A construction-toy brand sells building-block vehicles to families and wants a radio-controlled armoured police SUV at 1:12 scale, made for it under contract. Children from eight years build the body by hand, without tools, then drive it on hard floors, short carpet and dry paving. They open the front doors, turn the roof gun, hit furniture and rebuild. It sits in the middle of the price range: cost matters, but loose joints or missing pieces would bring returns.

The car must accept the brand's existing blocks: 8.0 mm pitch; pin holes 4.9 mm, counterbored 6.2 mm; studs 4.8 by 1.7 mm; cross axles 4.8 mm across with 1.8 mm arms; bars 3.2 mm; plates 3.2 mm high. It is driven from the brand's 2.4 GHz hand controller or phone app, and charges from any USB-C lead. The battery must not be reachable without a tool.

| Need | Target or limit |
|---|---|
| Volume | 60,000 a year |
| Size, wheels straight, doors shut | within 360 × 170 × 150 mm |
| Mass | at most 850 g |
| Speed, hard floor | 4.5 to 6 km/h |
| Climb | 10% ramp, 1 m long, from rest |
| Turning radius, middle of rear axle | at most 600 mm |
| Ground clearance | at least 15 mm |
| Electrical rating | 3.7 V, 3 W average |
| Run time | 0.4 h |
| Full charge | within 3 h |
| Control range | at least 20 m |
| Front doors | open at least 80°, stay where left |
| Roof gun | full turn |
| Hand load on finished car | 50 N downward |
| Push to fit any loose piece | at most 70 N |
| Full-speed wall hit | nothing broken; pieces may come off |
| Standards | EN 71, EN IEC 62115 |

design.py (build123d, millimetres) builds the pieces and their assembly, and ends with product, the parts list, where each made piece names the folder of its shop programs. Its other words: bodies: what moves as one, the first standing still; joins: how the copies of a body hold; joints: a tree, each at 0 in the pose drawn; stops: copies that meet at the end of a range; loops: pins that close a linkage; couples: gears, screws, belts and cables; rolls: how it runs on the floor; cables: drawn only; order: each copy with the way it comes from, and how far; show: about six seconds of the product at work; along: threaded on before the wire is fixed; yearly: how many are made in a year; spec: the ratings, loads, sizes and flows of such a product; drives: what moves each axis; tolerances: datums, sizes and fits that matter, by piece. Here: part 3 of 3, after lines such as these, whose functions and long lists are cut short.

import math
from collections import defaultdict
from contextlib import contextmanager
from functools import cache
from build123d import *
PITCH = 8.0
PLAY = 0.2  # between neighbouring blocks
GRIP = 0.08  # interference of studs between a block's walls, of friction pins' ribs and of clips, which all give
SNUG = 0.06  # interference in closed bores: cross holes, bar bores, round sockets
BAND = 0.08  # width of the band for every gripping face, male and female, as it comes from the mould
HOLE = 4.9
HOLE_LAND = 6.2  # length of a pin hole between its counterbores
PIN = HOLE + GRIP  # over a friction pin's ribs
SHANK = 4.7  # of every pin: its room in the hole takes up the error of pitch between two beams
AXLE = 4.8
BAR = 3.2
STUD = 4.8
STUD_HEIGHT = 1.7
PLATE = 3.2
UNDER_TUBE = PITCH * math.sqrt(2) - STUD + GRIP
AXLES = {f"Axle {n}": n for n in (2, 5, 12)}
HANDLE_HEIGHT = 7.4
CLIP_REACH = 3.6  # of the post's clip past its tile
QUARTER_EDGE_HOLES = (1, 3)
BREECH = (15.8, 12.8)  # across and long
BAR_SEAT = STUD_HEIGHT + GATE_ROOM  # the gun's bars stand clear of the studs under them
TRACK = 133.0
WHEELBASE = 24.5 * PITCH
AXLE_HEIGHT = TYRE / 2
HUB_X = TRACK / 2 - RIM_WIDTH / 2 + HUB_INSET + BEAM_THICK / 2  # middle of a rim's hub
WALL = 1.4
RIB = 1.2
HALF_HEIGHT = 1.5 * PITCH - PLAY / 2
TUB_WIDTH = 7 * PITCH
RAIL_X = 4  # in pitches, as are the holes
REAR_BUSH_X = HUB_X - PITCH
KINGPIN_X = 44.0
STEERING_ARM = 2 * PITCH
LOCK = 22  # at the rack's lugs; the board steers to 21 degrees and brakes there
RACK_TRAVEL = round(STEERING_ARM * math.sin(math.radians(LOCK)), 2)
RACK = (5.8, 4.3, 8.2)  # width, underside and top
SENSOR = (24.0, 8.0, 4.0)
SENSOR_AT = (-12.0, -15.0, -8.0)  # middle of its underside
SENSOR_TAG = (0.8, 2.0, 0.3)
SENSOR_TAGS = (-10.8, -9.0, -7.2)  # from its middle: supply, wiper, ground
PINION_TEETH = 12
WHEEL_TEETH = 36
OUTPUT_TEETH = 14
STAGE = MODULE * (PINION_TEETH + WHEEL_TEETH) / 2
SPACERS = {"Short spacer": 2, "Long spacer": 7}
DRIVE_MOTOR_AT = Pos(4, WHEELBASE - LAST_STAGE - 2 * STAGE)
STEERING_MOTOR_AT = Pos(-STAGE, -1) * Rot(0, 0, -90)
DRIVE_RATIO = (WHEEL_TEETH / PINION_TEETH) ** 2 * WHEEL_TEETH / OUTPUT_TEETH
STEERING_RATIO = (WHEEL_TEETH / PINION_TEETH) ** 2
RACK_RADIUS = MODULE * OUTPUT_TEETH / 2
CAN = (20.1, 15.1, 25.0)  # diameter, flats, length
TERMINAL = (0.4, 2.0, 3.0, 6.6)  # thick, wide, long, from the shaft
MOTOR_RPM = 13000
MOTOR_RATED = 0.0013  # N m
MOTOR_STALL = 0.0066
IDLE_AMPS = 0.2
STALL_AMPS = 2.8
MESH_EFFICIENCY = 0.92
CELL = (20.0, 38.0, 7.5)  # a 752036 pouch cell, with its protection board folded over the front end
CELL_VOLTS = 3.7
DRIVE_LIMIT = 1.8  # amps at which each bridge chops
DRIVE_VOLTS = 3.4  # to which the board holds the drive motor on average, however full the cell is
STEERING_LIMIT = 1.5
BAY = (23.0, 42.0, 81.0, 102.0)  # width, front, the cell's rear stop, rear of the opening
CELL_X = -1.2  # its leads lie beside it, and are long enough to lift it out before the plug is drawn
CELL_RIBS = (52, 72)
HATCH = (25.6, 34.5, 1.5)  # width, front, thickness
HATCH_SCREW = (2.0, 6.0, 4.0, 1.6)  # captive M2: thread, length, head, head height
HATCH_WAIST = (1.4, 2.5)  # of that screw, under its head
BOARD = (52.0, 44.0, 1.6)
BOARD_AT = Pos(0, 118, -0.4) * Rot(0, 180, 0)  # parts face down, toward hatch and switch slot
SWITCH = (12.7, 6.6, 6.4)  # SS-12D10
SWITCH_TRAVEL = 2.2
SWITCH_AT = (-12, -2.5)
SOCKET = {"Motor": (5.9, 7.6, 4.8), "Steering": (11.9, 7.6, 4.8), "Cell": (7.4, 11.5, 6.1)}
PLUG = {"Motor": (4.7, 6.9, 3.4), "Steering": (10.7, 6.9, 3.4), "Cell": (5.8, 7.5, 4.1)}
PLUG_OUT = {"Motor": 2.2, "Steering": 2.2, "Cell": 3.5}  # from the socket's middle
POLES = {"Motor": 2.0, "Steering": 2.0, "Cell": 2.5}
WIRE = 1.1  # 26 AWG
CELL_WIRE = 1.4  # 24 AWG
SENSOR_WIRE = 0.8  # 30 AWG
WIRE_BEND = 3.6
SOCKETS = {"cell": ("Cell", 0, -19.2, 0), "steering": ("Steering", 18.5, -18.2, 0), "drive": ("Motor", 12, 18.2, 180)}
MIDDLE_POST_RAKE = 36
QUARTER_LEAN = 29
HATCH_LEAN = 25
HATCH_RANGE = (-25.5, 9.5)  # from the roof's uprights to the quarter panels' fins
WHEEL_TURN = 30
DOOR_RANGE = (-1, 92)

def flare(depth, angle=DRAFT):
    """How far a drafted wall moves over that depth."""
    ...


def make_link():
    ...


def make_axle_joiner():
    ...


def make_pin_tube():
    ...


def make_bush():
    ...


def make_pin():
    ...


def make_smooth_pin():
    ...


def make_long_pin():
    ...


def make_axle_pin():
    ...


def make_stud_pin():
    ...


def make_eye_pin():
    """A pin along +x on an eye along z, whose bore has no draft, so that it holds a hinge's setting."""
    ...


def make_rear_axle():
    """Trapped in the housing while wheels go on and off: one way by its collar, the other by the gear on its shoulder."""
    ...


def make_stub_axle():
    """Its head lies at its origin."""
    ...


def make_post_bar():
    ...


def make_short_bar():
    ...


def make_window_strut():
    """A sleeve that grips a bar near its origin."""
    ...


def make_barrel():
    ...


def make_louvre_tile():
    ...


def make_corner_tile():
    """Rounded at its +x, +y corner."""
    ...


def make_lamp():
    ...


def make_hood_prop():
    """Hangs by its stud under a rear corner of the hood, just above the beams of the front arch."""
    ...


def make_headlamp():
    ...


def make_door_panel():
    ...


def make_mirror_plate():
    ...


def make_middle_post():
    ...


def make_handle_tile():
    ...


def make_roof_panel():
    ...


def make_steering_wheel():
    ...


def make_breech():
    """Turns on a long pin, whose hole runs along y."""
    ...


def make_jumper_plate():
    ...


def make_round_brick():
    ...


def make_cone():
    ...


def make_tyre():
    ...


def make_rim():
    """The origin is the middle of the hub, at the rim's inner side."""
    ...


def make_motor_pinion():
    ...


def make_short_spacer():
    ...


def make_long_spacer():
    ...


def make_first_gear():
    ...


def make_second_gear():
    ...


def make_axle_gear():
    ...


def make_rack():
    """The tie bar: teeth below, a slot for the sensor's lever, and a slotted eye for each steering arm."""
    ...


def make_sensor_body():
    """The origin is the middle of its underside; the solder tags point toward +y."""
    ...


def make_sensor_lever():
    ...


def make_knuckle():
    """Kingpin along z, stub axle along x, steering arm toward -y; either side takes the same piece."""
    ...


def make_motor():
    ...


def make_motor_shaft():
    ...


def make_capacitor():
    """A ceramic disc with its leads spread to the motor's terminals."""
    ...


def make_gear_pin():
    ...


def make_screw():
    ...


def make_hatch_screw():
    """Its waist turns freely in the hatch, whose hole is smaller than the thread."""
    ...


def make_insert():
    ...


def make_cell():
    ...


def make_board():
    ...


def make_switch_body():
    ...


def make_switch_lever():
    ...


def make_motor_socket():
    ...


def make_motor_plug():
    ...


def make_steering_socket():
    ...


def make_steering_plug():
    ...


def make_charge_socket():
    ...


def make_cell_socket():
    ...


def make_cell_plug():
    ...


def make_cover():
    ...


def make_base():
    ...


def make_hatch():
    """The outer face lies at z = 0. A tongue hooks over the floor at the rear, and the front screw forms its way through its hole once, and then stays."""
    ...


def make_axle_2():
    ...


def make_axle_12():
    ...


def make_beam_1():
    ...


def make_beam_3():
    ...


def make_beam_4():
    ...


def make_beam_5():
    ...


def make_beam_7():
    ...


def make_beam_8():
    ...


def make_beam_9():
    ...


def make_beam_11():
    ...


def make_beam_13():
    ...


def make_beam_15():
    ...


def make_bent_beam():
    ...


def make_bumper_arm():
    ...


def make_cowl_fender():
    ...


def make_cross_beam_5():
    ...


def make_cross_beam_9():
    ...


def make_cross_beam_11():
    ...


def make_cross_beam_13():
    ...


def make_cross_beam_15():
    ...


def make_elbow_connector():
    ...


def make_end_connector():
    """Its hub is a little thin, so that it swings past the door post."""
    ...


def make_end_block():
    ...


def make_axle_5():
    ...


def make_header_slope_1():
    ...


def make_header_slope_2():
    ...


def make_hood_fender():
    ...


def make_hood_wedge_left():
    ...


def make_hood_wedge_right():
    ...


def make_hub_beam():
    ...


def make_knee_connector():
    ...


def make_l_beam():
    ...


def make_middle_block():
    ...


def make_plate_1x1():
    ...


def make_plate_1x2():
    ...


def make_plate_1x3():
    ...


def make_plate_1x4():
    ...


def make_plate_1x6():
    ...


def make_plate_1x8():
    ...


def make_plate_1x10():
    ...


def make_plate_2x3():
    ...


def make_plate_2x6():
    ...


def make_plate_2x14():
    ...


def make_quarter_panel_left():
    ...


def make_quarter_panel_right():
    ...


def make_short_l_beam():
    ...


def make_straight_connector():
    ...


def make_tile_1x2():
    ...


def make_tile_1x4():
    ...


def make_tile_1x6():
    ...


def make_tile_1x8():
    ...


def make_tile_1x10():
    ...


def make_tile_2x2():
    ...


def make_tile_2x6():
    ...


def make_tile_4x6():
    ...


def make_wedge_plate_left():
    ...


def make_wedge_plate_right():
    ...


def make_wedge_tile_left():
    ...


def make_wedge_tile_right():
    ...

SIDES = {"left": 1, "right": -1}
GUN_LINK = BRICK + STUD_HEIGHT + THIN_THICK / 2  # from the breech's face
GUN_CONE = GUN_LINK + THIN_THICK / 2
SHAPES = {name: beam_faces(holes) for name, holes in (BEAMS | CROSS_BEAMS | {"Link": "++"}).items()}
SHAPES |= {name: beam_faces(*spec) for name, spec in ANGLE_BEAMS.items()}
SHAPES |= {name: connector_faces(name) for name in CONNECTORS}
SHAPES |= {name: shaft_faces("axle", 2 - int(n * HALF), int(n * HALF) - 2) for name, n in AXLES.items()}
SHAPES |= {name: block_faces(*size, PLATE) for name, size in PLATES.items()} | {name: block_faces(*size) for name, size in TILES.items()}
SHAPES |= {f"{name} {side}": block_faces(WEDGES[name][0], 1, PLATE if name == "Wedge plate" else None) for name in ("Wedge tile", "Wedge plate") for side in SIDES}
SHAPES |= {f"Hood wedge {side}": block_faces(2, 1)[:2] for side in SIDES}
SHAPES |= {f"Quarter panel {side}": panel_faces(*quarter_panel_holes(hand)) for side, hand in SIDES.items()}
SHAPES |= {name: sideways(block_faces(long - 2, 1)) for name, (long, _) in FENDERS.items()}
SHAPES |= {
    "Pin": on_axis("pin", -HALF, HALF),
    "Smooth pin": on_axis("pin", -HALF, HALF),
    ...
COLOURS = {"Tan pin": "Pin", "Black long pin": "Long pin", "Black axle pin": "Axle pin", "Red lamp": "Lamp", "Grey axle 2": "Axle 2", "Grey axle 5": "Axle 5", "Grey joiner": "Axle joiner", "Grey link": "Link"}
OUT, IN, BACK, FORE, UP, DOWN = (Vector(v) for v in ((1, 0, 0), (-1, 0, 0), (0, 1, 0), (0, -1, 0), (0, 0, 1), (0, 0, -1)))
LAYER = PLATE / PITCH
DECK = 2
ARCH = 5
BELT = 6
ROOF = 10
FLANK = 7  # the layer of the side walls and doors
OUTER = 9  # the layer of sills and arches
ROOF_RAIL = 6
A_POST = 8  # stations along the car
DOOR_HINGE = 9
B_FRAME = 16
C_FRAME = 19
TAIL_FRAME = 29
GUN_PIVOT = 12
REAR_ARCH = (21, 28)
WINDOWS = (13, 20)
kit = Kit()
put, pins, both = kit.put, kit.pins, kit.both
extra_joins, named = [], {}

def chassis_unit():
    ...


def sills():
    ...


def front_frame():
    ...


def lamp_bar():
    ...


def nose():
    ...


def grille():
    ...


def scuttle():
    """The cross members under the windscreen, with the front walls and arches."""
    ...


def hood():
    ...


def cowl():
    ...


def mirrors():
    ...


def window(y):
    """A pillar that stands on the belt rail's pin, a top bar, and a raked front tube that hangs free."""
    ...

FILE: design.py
def doors():
    y = DOOR_HINGE
    for side in both():
        pins(BACK, (FLANK, A_POST - 1, 3), (FLANK, A_POST - 1, ARCH))
        put("Beam 5", (FLANK, A_POST, DECK), UP, BACK)
        # The door hangs in two eye pins, on a friction pin above and a free axle below
        with kit.aside("door", BACK):
            with kit.on(body=f"{side} door"):
                put("Cross beam 5", (FLANK, y, ARCH), BACK, UP)
                pins(OUT, (FLANK, y + 1, ARCH), (FLANK, y + 3, ARCH), name="Stud pin")
                named[side, "hinge pin"] = put("Black long pin", (FLANK, y, ARCH + 0.5), OUT, DOWN, UP, 2 * PITCH)
                pins(UP, (FLANK, y + 2, ARCH))
                with kit.aside("belt rail", UP):
                    put("Straight connector", (FLANK, y + 2, BELT), BACK, UP)
                    put("Eye pin", (FLANK, y, BELT), BACK, UP, FORE)
                    pins(BACK, (FLANK, y + 3, BELT))
                window(WINDOWS[0])
            named[side, "hinge eye"] = put("Eye pin", (FLANK, y, ARCH - 1), FORE, DOWN)
            with kit.on(body=f"{side} door"), kit.aside("door skin", OUT):
                named[side, "door beam"] = put("Cross beam 5", (FLANK, y, 3), BACK, UP)
                pins(OUT, (FLANK, y + 1, 3), (FLANK, y + 3, 3), name="Stud pin")
                pins(DOWN, (FLANK, y, 3), name="Black axle pin")
                put("Door panel", (FLANK + 0.5, y + 2.5, 3.5), BACK, OUT)
            put("Eye pin", (FLANK, y, DECK), FORE, DOWN)


def roof_upright(y, foot, name):
    """From a rail's hole up to an eye pin under the roof."""
    pins(IN, (RAIL_X, y, foot))
    upright = put(name, (RAIL_X - 1, y, foot), UP, IN)
    pins(OUT, (RAIL_X - 1, y, ROOF - 1))
    put("Eye pin", (RAIL_X, y, ROOF - 1), UP, OUT)
    return upright


def middle_frame():
    for side in both():
        with kit.aside("middle rail", UP):
            put("Cross beam 5", (RAIL_X, 11, DECK), BACK, UP)
            pins(DOWN, (RAIL_X, 11, DECK), (RAIL_X, 15, DECK))
            roof_upright(14, DECK, "Beam 8")
            pins(OUT, (RAIL_X, 12, DECK), name="Long pin")
            put("Beam 1", (5, 12, DECK), UP, OUT, travel=2 * PITCH)
            named[side, "door stop"] = put("Beam 3", (6, 12, DECK), UP, OUT)
    with kit.aside("middle frame", UP):
        put("Cross beam 15", (-FLANK, B_FRAME, DECK), OUT, FORE)
        for _ in both():
            pins(DOWN, (RAIL_X, B_FRAME, DECK))
            pins(FORE, (FLANK, B_FRAME, DECK), name="Long pin")
            for y in (B_FRAME - 1, B_FRAME - 2):
                put("Beam 5", (FLANK, y, DECK), UP, FORE, travel=2 * PITCH)
            put("Black long pin", (FLANK, B_FRAME - 0.5, 4), UP, FORE, BACK, 2 * PITCH)
        put("Beam 15", (-FLANK, B_FRAME, 4), OUT, BACK)
        for _ in both():
            pins(BACK, (6, B_FRAME, 4))
            put("Cross beam 5", (6, B_FRAME + 1, DECK), UP, BACK)


def rear_frame():
    # Rails
    for _ in both():
        pins(UP, (RAIL_X, C_FRAME, 1), (RAIL_X, 23, 1), name="Long pin")
        put("Beam 1", (RAIL_X, 23, DECK), OUT, UP, travel=2 * PITCH)
    put("Cross beam 11", (-5, C_FRAME, DECK), OUT, FORE, UP, 2 * PITCH)
    for _ in both():
        with kit.aside("rear rail", UP):
            put("Cross beam 13", (RAIL_X, 17, 3), BACK, UP)
            named["hatch stop"] = roof_upright(TAIL_FRAME - 1, 3, "Beam 7")
        pins(BACK, (5, C_FRAME, DECK))
        put("Beam 8", (5, C_FRAME + 1, DECK), UP, BACK)
        pins(FORE, (5, C_FRAME + 1, BELT), (5, C_FRAME + 1, ROOF - 1))
    put("Beam 11", (-5, C_FRAME, BELT), OUT, FORE)
    put("Cross beam 11", (-5, C_FRAME, ROOF - 1), OUT, FORE)
    with kit.aside("tail member", DOWN, 2 * PITCH):
        put("Cross beam 15", (-FLANK, TAIL_FRAME, DECK), OUT, FORE)
        for _ in both():
            pins(UP, (RAIL_X, TAIL_FRAME, DECK), name="Black long pin")
    put("Cross beam 15", (-FLANK, TAIL_FRAME, 4), OUT, FORE, UP)


def rear_walls():
    first, last = B_FRAME + 1, TAIL_FRAME
    for _ in both():
        pins(OUT, (6, first, 3), (6, first, ARCH))
        put("Beam 5", (FLANK, first, 3), BACK, OUT)
        with kit.aside("rear wall", OUT):
            put("Cross beam 13", (FLANK, first, ARCH), BACK, OUT)
            put("Eye pin", (FLANK, last - 1, 4), UP, BACK, DOWN)
            pins(UP, (FLANK, first + 1, ARCH))
            with kit.aside("belt rail", UP):
                put("Straight connector", (FLANK, first + 1, BELT), BACK, UP)
                pins(FORE, (FLANK, first, BELT))
                put("Beam 1", (FLANK, first - 1, BELT), UP, FORE)
                pins(BACK, (FLANK, first + 2, BELT), name="Black long pin")
                window(WINDOWS[1])
                with kit.on((FLANK, 0, BELT), (0, -QUARTER_LEAN, 0)):
                    put("Eye pin", (0, first + 4, 0), OUT, BACK)
        pins(OUT, (FLANK, first + 2, ARCH), (FLANK, first + 1, 3), (FLANK, first + 3, 3), name="Stud pin")
        put("Door panel", (FLANK + 0.5, first + 1.5, 3.5), BACK, OUT)
        pins(OUT, (FLANK, REAR_ARCH[0], ARCH), name="Long pin")
        pins(OUT, (FLANK, last, ARCH))
        put("Beam 9", (FLANK + 1, REAR_ARCH[0], ARCH), BACK, OUT, travel=2 * PITCH)
        pins(OUT, *[(FLANK + 1, y, ARCH) for y in (REAR_ARCH[0] + 2, REAR_ARCH[1] - 2, REAR_ARCH[1])])
        put("Bent beam", (OUTER, REAR_ARCH[0], ARCH), BACK, IN, OUT)
        put("Bent beam", (OUTER, REAR_ARCH[1], ARCH), FORE, OUT)
        with kit.aside("tail post", BACK, 2 * PITCH):
            put("Beam 5", (FLANK, last + 1, DECK), UP, FORE)
            pins(FORE, (FLANK, last + 1, DECK), (FLANK, last + 1, BELT))
            pins(FORE, (FLANK, last + 1, 4), name="Black long pin")
            with kit.on((FLANK, 0, BELT), (0, -QUARTER_LEAN, 0)):
                put("Eye pin", (0, last, 0), OUT, FORE)


def quarters():
    for _ in both():
        with kit.on((FLANK, B_FRAME + 5, BELT), (0, -QUARTER_LEAN, 0)), kit.aside("quarter", OUT):
            put("Cross beam 9", (1, 0, 0), BACK, OUT)
            pins(UP, *[(1, 2 + k, 0) for k in QUARTER_EDGE_HOLES])
            with kit.aside("quarter panel", UP):
                put("Quarter panel left", (1, 2, 1), BACK, OUT)
                pins(FORE, (1, 1, 2), name="Black axle pin")
                put("Middle block", (1, 0, 1), UP, OUT, FORE)
            pins(OUT, (1, 2, 0), (1, 6, 0), name="Stud pin")
            put("Tile 1x10", (1.5, 4.5, 0), BACK, OUT)


def tailgate():
    y = TAIL_FRAME + 2
    with kit.aside("tailgate", BACK):
        put("Beam 15", (-FLANK, y, 3), OUT, FORE)
        for _ in both():
            pins(FORE, (FLANK, y, 3), (6, y, 3))
            put("Beam 3", (6, y - 1, DECK), UP, FORE)
            pins(BACK, (6, y - 1, 4))
        put("Beam 15", (-FLANK, y, 4), OUT, BACK)
        for _ in both():
            pins(BACK, (FLANK, y, 4), (3, y, 4), (3, y, 3), name="Stud pin")
            put("Red lamp", (FLANK, y + 0.5, 4), OUT, BACK)
        for z in (3, 4):
            put("Tile 1x10", (0, y + 0.5, z), OUT, BACK)


def roof_rail():
    def eye(y, way, travel):
        put("Eye pin", (0, y, 0), IN, way, travel=travel * PITCH)

    with kit.on((ROOF_RAIL, 0, ROOF)), kit.aside("roof rail", OUT):
        put("Axle 12", (0, 16.5, 0), OUT, BACK)
        eye(15, FORE, 5)
        for y, way in zip(WINDOWS, (FORE, BACK)):
            put("Bush", (0, y, 0), OUT, way, travel=3 * PITCH)
        put("Axle joiner", (0, 10.5, 0), OUT, FORE)
        eye(21, BACK, 2)
        put("Axle joiner", (0, 22.5, 0), OUT, BACK)
        put("Axle pin", (0, 23.5, 0), UP, FORE, BACK)
        put("Pin tube", (0, 24.5, 0), OUT, BACK)
        pins(BACK, (0, 25, 0), name="Long pin")
        eye(26, BACK, 2)
        put("Pin tube", (0, 27.5, 0), OUT, BACK)


def roof():
    front, rear = GUN_PIVOT - 2, TAIL_FRAME - 1
    for _ in both():
        pins(UP, (RAIL_X, C_FRAME, ROOF - 1))
    with kit.aside("roof", UP):
        for y in (rear - 2, rear - 7, rear - 12):
            put("Roof panel", (0, y, ROOF), OUT, UP, FORE)
            for _ in both():
                pins(FORE, (3, y - 2, ROOF), name="Pin" if y > rear - 12 else "Long pin")
        put("Beam 11", (-5, front + 3, ROOF), OUT, FORE, travel=2 * PITCH)
        put("Cross beam 11", (-5, front + 2, ROOF), OUT, FORE)
        for _ in both():
            pins(FORE, (5, front + 2, ROOF), name="Long pin")
        put("Beam 11", (-5, front + 1, ROOF), OUT, FORE, travel=2 * PITCH)
        put("Cross beam 11", (-5, front, ROOF), OUT, FORE)
        face = front - 0.5 - LAYER
        for _ in both():
            pins(FORE, (1, front, ROOF), (3, front, ROOF), name="Stud pin")
            put("Plate 1x4", (3.5, front - 0.5, ROOF), OUT, FORE)
        put("Plate 1x3", (0, front - 0.5, ROOF), OUT, FORE)
        for _ in both():
            for name, x in (("Header slope 2", 4.5), ("Header slope 2", 2.5), ("Header slope 1", 1)):
                put(name, (x, face, ROOF), UP, FORE)
        put("Handle tile", (0, face, ROOF), UP, FORE)
        with kit.on((0, face - HANDLE_HEIGHT / PITCH, ROOF), (-MIDDLE_POST_RAKE, 0, 0)), kit.aside("middle post", DOWN):
            z = -1.5 - CLIP_REACH / PITCH
            put("Middle post", (0, LAYER / 2, z), UP, FORE)
            put("Plate 1x3", (0, 1.5 * LAYER, z), UP, FORE, BACK)
        for side in both():
            roof_rail()
            put("Eye pin", (1, rear + 1, ROOF), FORE, OUT, BACK)
            named[side, "hatch pin"] = pins(OUT, (1, rear + 1, ROOF), name="Long pin")[0]
            put("Beam 1", (2, rear + 1, ROOF), UP, OUT, travel=2 * PITCH)
        with kit.on((0, rear + 1, ROOF), (HATCH_LEAN, 0, 0), body="rear hatch"):
            for side in both():
                named[side, "hatch eye"] = put("Eye pin", (3, 0, 0), DOWN, OUT)
            named["hatch"] = put("Roof panel", (0, 0, -3), OUT, BACK, DOWN)


def gun():
    named["gun pin"] = pins(UP, (0, GUN_PIVOT, ROOF), name="Long pin")[0]
    with kit.on((0, GUN_PIVOT - 1, ROOF + 1.5), body="gun"), kit.aside("gun", UP, 2 * PITCH):
        named["breech"] = put("Breech", (0, (BREECH[1] + PLATE) / PITCH, 0), OUT, FORE)
        put("Jumper plate", (0, LAYER, 0), UP, FORE)
        for z in (-0.5, 0.5):
            put("Round brick", (0, 0, z), UP, FORE)
        put("Short bar", (0, -BAR_SEAT / PITCH, -0.5), UP, FORE, travel=2 * PITCH)
        put("Link", (0, -GUN_LINK / PITCH, -0.5), UP, FORE, travel=2 * PITCH)
        with kit.aside("barrel", FORE, 2 * PITCH):
            put("Barrel", (0, -BAR_SEAT / PITCH, 0.5), UP, FORE)
            put("Cone", (0, -GUN_CONE / PITCH, 0.5), UP, FORE, BACK, 4 * PITCH)


def wheel():
    with kit.aside("wheel", OUT):
        rim = put("Rim", (HUB_X / PITCH, 0, 0), UP, OUT)
        tyre = put("Tyre", (TRACK / 2 / PITCH, 0, 0), UP, OUT, travel=3 * PITCH)
    extra_joins.append([tyre, rim, "snap"])
    return tyre


def wheels():
    hub = HUB_X / PITCH - 1
    for side in both():
        with kit.on(turn=(WHEEL_TURN, 0, 0), body=f"{side} front wheel"):
            put("Hub beam", (hub, 0, -1), UP, OUT, travel=2 * PITCH)
            pins(OUT, (hub, 0, -1), (hub, 0, 1), name="Smooth pin")
            named[side, "front tyre"] = wheel()
        with kit.on((0, WHEELBASE / PITCH, 0), body="rear axle"):
            put("Bush", (REAR_BUSH_X / PITCH, 0, 0), UP, OUT, travel=4 * PITCH)
            named[side, "rear tyre"] = wheel()


for stage in (chassis_unit, sills, front_frame, nose, lamp_bar, grille, scuttle, hood, cowl, mirrors, doors, middle_frame, rear_frame, rear_walls, tailgate, roof, quarters, gun, wheels):
    stage()


def copies(name, piece):
    return [place * piece for place in kit.places[name]]


if __name__ == "__main__":
    assembly = Compound(children=[
        *copies("Axle 2", make_axle_2()),  # Axle 2
        *copies("Axle 12", make_axle_12()),  # Axle 12
        *copies("Axle gear", make_axle_gear()),  # Axle gear
        *copies("Axle joiner", make_axle_joiner()),  # Axle joiner
        *copies("Axle pin", make_axle_pin()),  # Axle pin
        *copies("Barrel", make_barrel()),  # Barrel
        *copies("Battery", make_cell()),  # Battery
        *copies("Battery hatch", make_hatch()),  # Battery hatch
        *copies("Beam 1", make_beam_1()),  # Beam 1
        *copies("Beam 3", make_beam_3()),  # Beam 3
        *copies("Beam 4", make_beam_4()),  # Beam 4
        *copies("Beam 5", make_beam_5()),  # Beam 5
        *copies("Beam 7", make_beam_7()),  # Beam 7
        *copies("Beam 8", make_beam_8()),  # Beam 8
        *copies("Beam 9", make_beam_9()),  # Beam 9
        *copies("Beam 11", make_beam_11()),  # Beam 11
        *copies("Beam 13", make_beam_13()),  # Beam 13
        *copies("Beam 15", make_beam_15()),  # Beam 15
        *copies("Bent beam", make_bent_beam()),  # Bent beam
        *copies("Black axle pin", make_axle_pin()),  # Black axle pin
        *copies("Black long pin", make_long_pin()),  # Black long pin
        *copies("Breech", make_breech()),  # Breech
        *copies("Bumper arm", make_bumper_arm()),  # Bumper arm
        *copies("Bush", make_bush()),  # Bush
        *copies("Capacitor", make_capacitor()),  # Capacitor
        *copies("Cell plug", make_cell_plug()),  # Cell plug
        *copies("Cell socket", make_cell_socket()),  # Cell socket
        *copies("Charge socket", make_charge_socket()),  # Charge socket
        *copies("Chassis base", make_base()),  # Chassis base
        *copies("Chassis cover", make_cover()),  # Chassis cover
        *copies("Cone", make_cone()),  # Cone
        *copies("Control board", make_board()),  # Control board
        *copies("Corner tile", make_corner_tile()),  # Corner tile
        *copies("Cowl fender", make_cowl_fender()),  # Cowl fender
        *copies("Cross beam 5", make_cross_beam_5()),  # Cross beam 5
        *copies("Cross beam 9", make_cross_beam_9()),  # Cross beam 9
        *copies("Cross beam 11", make_cross_beam_11()),  # Cross beam 11
        *copies("Cross beam 13", make_cross_beam_13()),  # Cross beam 13
        *copies("Cross beam 15", make_cross_beam_15()),  # Cross beam 15
        *copies("Door panel", make_door_panel()),  # Door panel
        *copies("Elbow connector", make_elbow_connector()),  # Elbow connector
        *copies("End block", make_end_block()),  # End block
        *copies("End connector", make_end_connector()),  # End connector
        *copies("Eye pin", make_eye_pin()),  # Eye pin
        *copies("First gear", make_first_gear()),  # First gear
        *copies("Gear pin", make_gear_pin()),  # Gear pin
        *copies("Grey axle 2", make_axle_2()),  # Grey axle 2
        *copies("Grey axle 5", make_axle_5()),  # Grey axle 5
        *copies("Grey joiner", make_axle_joiner()),  # Grey joiner
        *copies("Grey link", make_link()),  # Grey link
        *copies("Handle tile", make_handle_tile()),  # Handle tile
        *copies("Hatch insert", make_insert()),  # Hatch insert
        *copies("Hatch screw", make_hatch_screw()),  # Hatch screw
        *copies("Header slope 1", make_header_slope_1()),  # Header slope 1
        *copies("Header slope 2", make_header_slope_2()),  # Header slope 2
        *copies("Headlamp", make_headlamp()),  # Headlamp
        *copies("Hood fender", make_hood_fender()),  # Hood fender
        *copies("Hood prop", make_hood_prop()),  # Hood prop
        *copies("Hood wedge left", make_hood_wedge_left()),  # Hood wedge left
        *copies("Hood wedge right", make_hood_wedge_right()),  # Hood wedge right
        *copies("Hub beam", make_hub_beam()),  # Hub beam
        *copies("Jumper plate", make_jumper_plate()),  # Jumper plate

        *copies("Knee connector", make_knee_connector()),  # Knee connector
        *copies("Knuckle", make_knuckle()),  # Knuckle
        *copies("L beam", make_l_beam()),  # L beam
        *copies("Lamp", make_lamp()),  # Lamp
        *copies("Link", make_link()),  # Link
        *copies("Long pin", make_long_pin()),  # Long pin
        *copies("Long spacer", make_long_spacer()),  # Long spacer
        *copies("Louvre tile", make_louvre_tile()),  # Louvre tile
        *copies("Middle block", make_middle_block()),  # Middle block
        *copies("Middle post", make_middle_post()),  # Middle post
        *copies("Mirror plate", make_mirror_plate()),  # Mirror plate
        *copies("Motor", make_motor()),  # Motor
        *copies("Motor pinion", make_motor_pinion()),  # Motor pinion
        *copies("Motor plug", make_motor_plug()),  # Motor plug
        *copies("Motor shaft", make_motor_shaft()),  # Motor shaft
        *copies("Motor socket", make_motor_socket()),  # Motor socket
        *copies("Pin", make_pin()),  # Pin
        *copies("Pin tube", make_pin_tube()),  # Pin tube
        *copies("Plate 1x1", make_plate_1x1()),  # Plate 1x1
        *copies("Plate 1x2", make_plate_1x2()),  # Plate 1x2
        *copies("Plate 1x3", make_plate_1x3()),  # Plate 1x3
        *copies("Plate 1x4", make_plate_1x4()),  # Plate 1x4
        *copies("Plate 1x6", make_plate_1x6()),  # Plate 1x6
        *copies("Plate 1x8", make_plate_1x8()),  # Plate 1x8
        *copies("Plate 1x10", make_plate_1x10()),  # Plate 1x10
        *copies("Plate 2x3", make_plate_2x3()),  # Plate 2x3
        *copies("Plate 2x6", make_plate_2x6()),  # Plate 2x6
        *copies("Plate 2x14", make_plate_2x14()),  # Plate 2x14
        *copies("Post bar", make_post_bar()),  # Post bar
        *copies("Quarter panel left", make_quarter_panel_left()),  # Quarter panel left
        *copies("Quarter panel right", make_quarter_panel_right()),  # Quarter panel right
        *copies("Rack", make_rack()),  # Rack
        *copies("Rear axle", make_rear_axle()),  # Rear axle
        *copies("Red lamp", make_lamp()),  # Red lamp
        *copies("Rim", make_rim()),  # Rim
        *copies("Roof panel", make_roof_panel()),  # Roof panel
        *copies("Round brick", make_round_brick()),  # Round brick
        *copies("Screw", make_screw()),  # Screw
        *copies("Second gear", make_second_gear()),  # Second gear
        *copies("Sensor lever", make_sensor_lever()),  # Sensor lever
        *copies("Short bar", make_short_bar()),  # Short bar
        *copies("Short L beam", make_short_l_beam()),  # Short L beam
        *copies("Short spacer", make_short_spacer()),  # Short spacer
        *copies("Smooth pin", make_smooth_pin()),  # Smooth pin
        *copies("Steering plug", make_steering_plug()),  # Steering plug
        *copies("Steering sensor", make_sensor_body()),  # Steering sensor
        *copies("Steering socket", make_steering_socket()),  # Steering socket
        *copies("Steering wheel", make_steering_wheel()),  # Steering wheel
        *copies("Straight connector", make_straight_connector()),  # Straight connector
        *copies("Stub axle", make_stub_axle()),  # Stub axle
        *copies("Stud pin", make_stud_pin()),  # Stud pin
        *copies("Switch", make_switch_body()),  # Switch
        *copies("Switch lever", make_switch_lever()),  # Switch lever
        *copies("Tan pin", make_pin()),  # Tan pin
        *copies("Tile 1x2", make_tile_1x2()),  # Tile 1x2
        *copies("Tile 1x4", make_tile_1x4()),  # Tile 1x4
        *copies("Tile 1x6", make_tile_1x6()),  # Tile 1x6
        *copies("Tile 1x8", make_tile_1x8()),  # Tile 1x8
        *copies("Tile 1x10", make_tile_1x10()),  # Tile 1x10
        *copies("Tile 2x2", make_tile_2x2()),  # Tile 2x2
        *copies("Tile 2x6", make_tile_2x6()),  # Tile 2x6
        *copies("Tile 4x6", make_tile_4x6()),  # Tile 4x6
        *copies("Tyre", make_tyre()),  # Tyre
        *copies("Wedge plate left", make_wedge_plate_left()),  # Wedge plate left
        *copies("Wedge plate right", make_wedge_plate_right()),  # Wedge plate right
        *copies("Wedge tile left", make_wedge_tile_left()),  # Wedge tile left
        *copies("Wedge tile right", make_wedge_tile_right()),  # Wedge tile right
        *copies("Window strut", make_window_strut()),  # Window strut
    ])

# ======== Product

ACETAL = "acetal (POM)"
BLACK, GREY = "#1b1c1e plastic", "#b4b6b9 plastic"
LOOKS = {name: ("ABS", GREY) for name in ("Rim", "Bumper arm", "Grey joiner", "Grey link", "Hub beam")}
LOOKS |= {name: (ACETAL, BLACK) for name in (*AXLES, "Pin", "Eye pin", "Stud pin", "Black long pin", "Black axle pin")}
LOOKS |= {name: (ACETAL, GREY) for name in ("Smooth pin", "Grey axle 2", "Grey axle 5", "Rack")}
LOOKS |= {name: (ACETAL, "#1f3fd0 plastic") for name in ("Long pin", "Axle pin")}
LOOKS |= {
    "Tan pin": (ACETAL, "#dccb8c plastic"), "Knuckle": ("PA6", GREY), "Tyre": ("rubber NR", "black rubber"),
    "Rear axle": ("polyarylamide (PA MXD6-GF50)", BLACK), "Stub axle": ("polyarylamide (PA MXD6-GF50)", GREY),
    "Headlamp": ("PC", "clear"),
    "Lamp": ("ABS", "clear"), "Red lamp": ("ABS", "#b3202c plastic"),  # transparent ABS (MABS)
    "Motor pinion": ("PA6", "white plastic"), "First gear": (ACETAL, "white plastic"), "Second gear": ("PA6", "white plastic"), "Axle gear": (ACETAL, "white plastic"),
    "Control board": ("FR4", "green plastic"),
}
MOTOR = "small brushed DC motor 130, 3.7 V, 13000 rpm, knurled shaft"
SLIDE_SWITCH = "slide switch SS-12D10, single pole, 3 A 6 V, for boards"
POTENTIOMETER = "slide potentiometer position sensor, 10k linear, 14 mm travel, 0.25 N, with solder tags"
BOUGHT = {
    "Motor": {"bought": MOTOR, "material": "steel", "finish": "zinc steel", "grams": 16.6},
    "Motor shaft": {"bought": MOTOR, "material": "steel", "finish": "steel", "grams": 0.27},
    "Capacitor": {"bought": "ceramic suppression capacitor 100 nF 50 V", "material": "ceramic", "finish": "#c8862a plastic", "grams": 0.1},
    "Gear pin": {"bought": "ISO2338 2x24"},
    **{name: {"bought": f"round spacer M2 x {length}, bore 2.2, outside 4, nylon", "material": "pa6", "finish": "white plastic", "grams": length / 100} for name, length in SPACERS.items()},
    "Screw": {"bought": "TAPPING 2.2x8"},
    "Hatch insert": {"bought": "INSERT M2x4"},
    "Hatch screw": {"bought": "captive pan head screw M2 x 6, cross recess, waisted", "material": "steel", "finish": "zinc steel", "grams": 0.2,
                    "threads": [{"male": True, "d": HATCH_SCREW[0], "pitch": 0.4, "from": [0, 0, -HATCH_WAIST[1]], "to": [0, 0, -HATCH_SCREW[1]]}]},
    "Steering sensor": {"bought": POTENTIOMETER, "material": "zinc steel", "finish": "zinc steel", "grams": 1.3},
    "Sensor lever": {"bought": POTENTIOMETER, "material": "pom", "finish": "black plastic", "grams": 0.1},
    "Charge socket": {"bought": "USB-C receptacle GT-USB-7051, upright, 10 high, 5 V 3 A, for boards", "material": "stainless steel 304", "finish": "steel", "grams": 0.7},
    # The thermistor sits on the pack's own protection board, so the pack has two leads
    "Battery": {"bought": "lithium-ion battery 752036, 3.7 V, 0.4 Ah, 15 C, with protection board and thermistor", "material": "foil pouch, lithium polymer", "finish": "#2a62c8 plastic", "grams": 12},
    "Switch": {"bought": SLIDE_SWITCH, "material": "zinc steel", "finish": "zinc steel", "grams": 1.2},
    "Switch lever": {"bought": SLIDE_SWITCH, "material": "pom", "finish": "black plastic", "grams": 0.2},
    "Motor socket": {"bought": "JST PH socket S2B-PH-K, 2 ways, 2 A", "material": "PA6", "finish": "white plastic", "grams": 0.15},
    "Motor plug": {"bought": "JST PH plug PHR-2, keyed, 2 ways, 2 A", "material": "PA6", "finish": "white plastic", "grams": 0.06},
    "Steering socket": {"bought": "JST PH socket S5B-PH-K, 5 ways, 2 A", "material": "PA6", "finish": "white plastic", "grams": 0.35},
    "Steering plug": {"bought": "JST PH plug PHR-5, keyed, 5 ways, 2 A", "material": "PA6", "finish": "white plastic", "grams": 0.14},
    "Cell socket": {"bought": "JST XH socket S2B-XH-A, 2 ways, 3 A", "material": "PA6", "finish": "white plastic", "grams": 0.35},
    "Cell plug": {"bought": "JST XH plug XHP-2, keyed, 2 ways, 3 A", "material": "PA6", "finish": "white plastic", "grams": 0.15},
}


def piece(name):
    material, finish = LOOKS.get(name, ("ABS", BLACK))
    return BOUGHT.get(name) or {"folder": COLOURS.get(name, name).lower().replace(" ", "_"), "material": material, "finish": finish}


def point(place, *at):
    """A point of the chassis unit, in the product."""
    return [round(v, 3) for v in (Pos(0, 0, AXLE_HEIGHT) * place * Pos(*at)).position]


def hinge(name, on, at, axis, **more):
    return {"name": name, "type": "hinge", "on": on, "moves": name, "at": list(at), "axis": list(axis)} | more


def train_joints(train, motor_at, axis):
    return [hinge(f"{train} {part}", "frame", point(motor_at, 0, k * STAGE, 0), axis) for k, part in enumerate(("rotor", "first gear", "second gear"))]


def train_couples(train, number):
    ratio = -WHEEL_TEETH / PINION_TEETH
    return [{"follows": f"{train} first gear", "drive": f"{train} second gear", "ratio": ratio, "between": [f"First gear-{number}", f"Second gear-{number}"]},
            {"follows": f"{train} rotor", "drive": f"{train} first gear", "ratio": ratio, "between": [f"Motor pinion-{number}", f"First gear-{number}"]}]


def plug_end(name, pole):
    """Where a lead leaves its plug; pole counts half pitches from the middle."""
    kind, x, y, turn = SOCKETS[name]
    return (BOARD_AT * Pos(x, y, BOARD[2]) * Rot(0, 0, turn) * Pos(pole * POLES[kind] / 2, -PLUG_OUT[kind] - PLUG[kind][1] / 2, SOCKET[kind][2] / 2)).position


def terminal(motor_at, pole):
    """The tip of a motor's solder tag."""
    return (motor_at * Pos(-CAN[2] - TERMINAL[2], pole * TERMINAL[3])).position


def lead(pole, *stops, wire=WIRE):
    return {"d": wire, "finish": "red plastic" if pole < 0 else "black plastic" if pole else "white plastic", "through": [["frame", point(Pos(), *at), list(way)] for at, way in stops]}


def cell_lead(pole):
    """From the pack's front corner, along its side under the ribs, and across to the plug."""
    side, z = CELL_X + CELL[0] / 2, HATCH[2] - HALF_HEIGHT + CELL_WIRE * (1.3 + pole * 0.55)
    lane = [(Vector(side + CELL_WIRE, y, z), BACK) for y in (CELL_RIBS[0], BAY[2] - CELL_WIRE)]
    return lead(pole, (Vector(side, BAY[1] + CELL_WIRE, z + CELL_WIRE), BACK + OUT * 0.3), *lane, (plug_end("cell", pole), BACK), wire=CELL_WIRE)


def steering_lead(pole):
    """Forward along the battery bay."""
    start = plug_end("steering", pole - 3)
    return lead(pole, (start, FORE), (Vector(start.X, BAY[1] - 2 * RIB, start.Z), FORE), (terminal(STEERING_MOTOR_AT, -pole), FORE))


def sensor_lead(pole):
    """Forward between the steering motor's cradle and the wall."""
    start, tag = plug_end("steering", 2 - 2 * pole), Vector(SENSOR_AT) + Vector(SENSOR_TAGS[pole + 1], SENSOR[1] / 2 + SENSOR_TAG[1], SENSOR[2] / 2)
    lane = WALL - TUB_WIDTH / 2 + SENSOR_WIRE * (2.1 + pole * 1.1)
    return lead(pole, (start, FORE), *[(Vector(lane, y, tag.Z), FORE) for y in (BAY[1], -BAR)], (tag, FORE), wire=SENSOR_WIRE)


def drive_lead(pole):
    """Round the motor's cradle; the lead to the rear tag passes under the front one."""
    start, tag = plug_end("drive", pole), terminal(DRIVE_MOTOR_AT, -pole)
    lane, row = tag.X - PLAY, start.Y + WIRE_BEND + (pole > 0) * (WIRE + PLAY)
    if pole > 0:
        return lead(pole, (start, BACK), (Vector(lane + WIRE_BEND, row, 0), IN), (Vector(lane, row + WIRE_BEND, 0), BACK), (tag + OUT * PLAY + FORE * PLAY, BACK))
    corners = [(start.X - WIRE_BEND, row, IN), (lane + WIRE_BEND, row, IN), (lane, row + WIRE_BEND, BACK), (lane, tag.Y - WIRE_BEND, BACK)]
    return lead(pole, (start, BACK), *[(Vector(x, y, start.Z), way) for x, y, way in corners], (tag + OUT * PLAY + DOWN * TERMINAL[1] / 2, UP))


def motor_torque(amps):
    return MOTOR_STALL * (amps - IDLE_AMPS) / (STALL_AMPS - IDLE_AMPS)


ROUND_SOCKETS = {"Lamp": STUD - SNUG, "Corner tile": STUD - SNUG, "Round brick": STUD - SNUG, "Headlamp": STUD - GRIP}


def held(at, diameter):
    """A round face, by a point on its axis, held to the block system's band. Its place is left to the mould, since the pins' room takes that up."""
    return {"at": [round(v, 3) for v in at], "d": round(diameter, 3), "size": [-BAND / 2, BAND / 2]}


def socket_sizes(shape, places):
    """The round faces that grip a stud from above: a socket, or the tubes between a hollow's walls."""
    z, (x0, _) = STUD_HEIGHT / 2, min(places)
    if shape in ROUND_SOCKETS:
        return [held((x, y, z), ROUND_SOCKETS[shape]) for x, y in places]
    return [held((x, y, z), diameter) for x, y in places if (x - x0) % PITCH for diameter in (UNDER_TUBE, STUD - SNUG)]


def close_sizes(name):
    """Every round gripping face of a block, male and female; a drafted hole is gauged at its mouth. Two bands scatter by 0.057 either way together, so studs keep 0.02 to 0.14 of grip, and closed bores up to 0.12."""
    shape = COLOURS.get(name, name)
    faces = SHAPES.get(shape, ())
    diameters = {"pin": SHANK, "hole": HOLE + 2 * flare(HOLE_LAND / 2), "eye": PIN - GRIP,
                 "axle": AXLE, "cross": AXLE - (GRIP if shape == "Knuckle" else SNUG), "stud": STUD,
                 "bar": BAR, "clip": BAR - GRIP, "bore": BAR - (GRIP if shape in ("Stud pin", "Mirror plate") else SNUG)}
    rounds = {(kind, x, y): Vector(x, y, z + (kind == "stud") * STUD_HEIGHT / 2) for kind, (x, y, z) in faces if kind in diameters}
    sockets = [(x, y) for kind, (x, y, _) in faces if kind == "socket"]
    return [held(at, diameters[kind]) for (kind, _, _), at in rounds.items()] + (socket_sizes(shape, sockets) if sockets else [])


DRIVE_GAIN = DRIVE_RATIO * MESH_EFFICIENCY**3
RACK_GAIN = STEERING_RATIO * MESH_EFFICIENCY**3 / (RACK_RADIUS / 1000)
LOADED_RPM = MOTOR_RPM * (DRIVE_VOLTS / CELL_VOLTS - MOTOR_RATED / MOTOR_STALL)

product = {
    "name": "RC building block police SUV",
    "yearly": 60000,
    "pieces": {name: piece(name) for name in kit.places},
    "bodies": dict(kit.bodies),
    "joins": kit.joins() + extra_joins,
    "joints": [
        hinge("rear axle", "frame", (0, WHEELBASE, AXLE_HEIGHT), (1, 0, 0)),
        *train_joints("drive", DRIVE_MOTOR_AT, (1, 0, 0)),
        {"name": "steering", "type": "slide", "on": "frame", "moves": "rack", "at": [0, -STEERING_ARM, AXLE_HEIGHT + RACK[1]], "axis": [1, 0, 0], "range": [-RACK_TRAVEL, RACK_TRAVEL]},
        *train_joints("steering", STEERING_MOTOR_AT, (0, 1, 0)),
        *[hinge(f"{side} knuckle", "frame", (way * KINGPIN_X, 0, AXLE_HEIGHT), (0, 0, 1), range=[-LOCK, LOCK]) for side, way in SIDES.items()],
        *[hinge(f"{side} front wheel", f"{side} knuckle", (way * HUB_X, 0, AXLE_HEIGHT), (1, 0, 0)) for side, way in SIDES.items()],
        *[hinge(f"{side} door", "frame", (way * FLANK * PITCH, DOOR_HINGE * PITCH, AXLE_HEIGHT + ARCH * PITCH), (0, 0, -way), range=list(DOOR_RANGE), holds_by=[named[side, "hinge pin"], named[side, "hinge eye"]]) for side, way in SIDES.items()],
        hinge("gun", "frame", (0, GUN_PIVOT * PITCH, AXLE_HEIGHT + (ROOF + 1) * PITCH), (0, 0, 1), holds_by=[named["gun pin"], named["breech"]]),
        hinge("rear hatch", "frame", (0, TAIL_FRAME * PITCH, AXLE_HEIGHT + ROOF * PITCH), (1, 0, 0), range=list(HATCH_RANGE), holds_by=[named["left", "hatch pin"], named["left", "hatch eye"]]),
        {"name": "power switch", "type": "slide", "on": "frame", "moves": "switch lever", "at": point(BOARD_AT, *SWITCH_AT, BOARD[2] + SWITCH[2]), "axis": [1, 0, 0], "range": [0, SWITCH_TRAVEL]},
    ],
    "stops": [
        *[{"joint": "steering", "at": way * RACK_TRAVEL, "between": ["Rack-1", "Chassis cover-1"]} for way in (1, -1)],
        *[{"joint": f"{side} door", "at": DOOR_RANGE[0], "between": [named[side, "door beam"], named[side, "door stop"]]} for side in SIDES],
        *[{"joint": "rear hatch", "at": at, "between": [named["hatch"], stop]} for at, stop in zip(HATCH_RANGE, (named["hatch stop"], "Quarter panel left-1"))],
    ],
    "loops": [{"between": ["rack", f"{side} knuckle"], "type": "slot", "along": [0, 1, 0], "at": [way * KINGPIN_X, -STEERING_ARM, AXLE_HEIGHT + RACK[1]], "axis": [0, 0, 1]} for side, way in SIDES.items()],
    "couples": [
        {"follows": "drive second gear", "drive": "rear axle", "ratio": -WHEEL_TEETH / OUTPUT_TEETH, "between": ["Second gear-1", "Axle gear-1"]},
        *train_couples("drive", 1),
        {"follows": "steering second gear", "drive": "steering", "ratio": math.degrees(1 / RACK_RADIUS), "between": ["Second gear-2", "Rack-1"]},
        *train_couples("steering", 2),
    ],
    "rolls": {"along": [0, -1, 0], "driven_by": "rear axle",
              "wheels": [[joint, named[side, tyre]] for side in SIDES for joint, tyre in (("rear axle", "rear tyre"), (f"{side} front wheel", "front tyre"))]},
    "drives": [
        {"joint": "rear axle", "by": ["Motor-1", "Motor shaft-1"], "rated": round(MOTOR_RATED * DRIVE_GAIN, 4), "peak": round(motor_torque(DRIVE_LIMIT) * DRIVE_GAIN, 3), "speed": round(6 * LOADED_RPM / DRIVE_RATIO)},
        {"joint": "steering", "by": ["Motor-2", "Motor shaft-2"], "rated": round(MOTOR_RATED * RACK_GAIN, 1), "peak": round(motor_torque(STEERING_LIMIT) * RACK_GAIN, 1), "speed": 60},
    ],
    # Cell rail: 3.7 V, 3 A at most, from the protected cell through J1, the resettable fuse and the slide switch to the DRV8833 dual bridge.
    # Logic rail: 3.0 V, 20 mA, from the MCP1700 to the radio module, its status lamp and the steering sensor.
    # Charge rail: 5 V from the USB-C socket J4 to the MCP73831, which gives 0.25 A to the cell through the switch's off side, so the car can't run on the lead. The status lamp lights when the cell is full.
    # Drive motor: bridge B, held to 1.8 A and to 3.4 V on average, by its own 0.75 A resettable fuse, J3 and the drive leads. The module reads the shunt, and cuts the bridge after 1 s at stall or 10 s over 0.75 A.
    # Steering motor: bridge A, held to 1.5 A, by its own 0.75 A resettable fuse, J2 and the steering leads. No spring loads it: the tyres ask about 1.2 N (0.45 A) of the rated 2.6 N.
    # Steering sensor: by J2 and three leads to an analogue input. The module drives the rack to the place asked, centre included, brakes short of the lugs, and gives up after 1 s if it is held.
    # There is no brake or stop button: the switch cuts both rails, and the module stops both bridges when the signal is lost or the cell sags.
    "cables": [run(pole) for run in (cell_lead, steering_lead, drive_lead) for pole in (-1, 1)] + [sensor_lead(pole) for pole in (-1, 0, 1)],
    "order": kit.order,
    "show": [
        {"move": {"rear axle": 540}, "seconds": 1.2},
        {"move": {"steering": RACK_TRAVEL, "gun": 70}, "seconds": 0.8},
        {"move": {"steering": -RACK_TRAVEL, "gun": -70}, "seconds": 1.0},
        {"move": {"steering": 0, "gun": 0, "rear axle": 0}, "seconds": 1.2},
        {"move": {"left door": 70, "right door": 70}, "seconds": 0.9},
        {"move": {"left door": 0, "right door": 0}, "seconds": 0.9},
    ],
    "tolerances": {name: {"features": close_sizes(name)} for name in kit.places if close_sizes(name)},
    "spec": {"size": [323, 153, 132], "grams": 700, "volts": CELL_VOLTS, "watts": 3, "run_hours": 0.4, "use": "toy"},
}
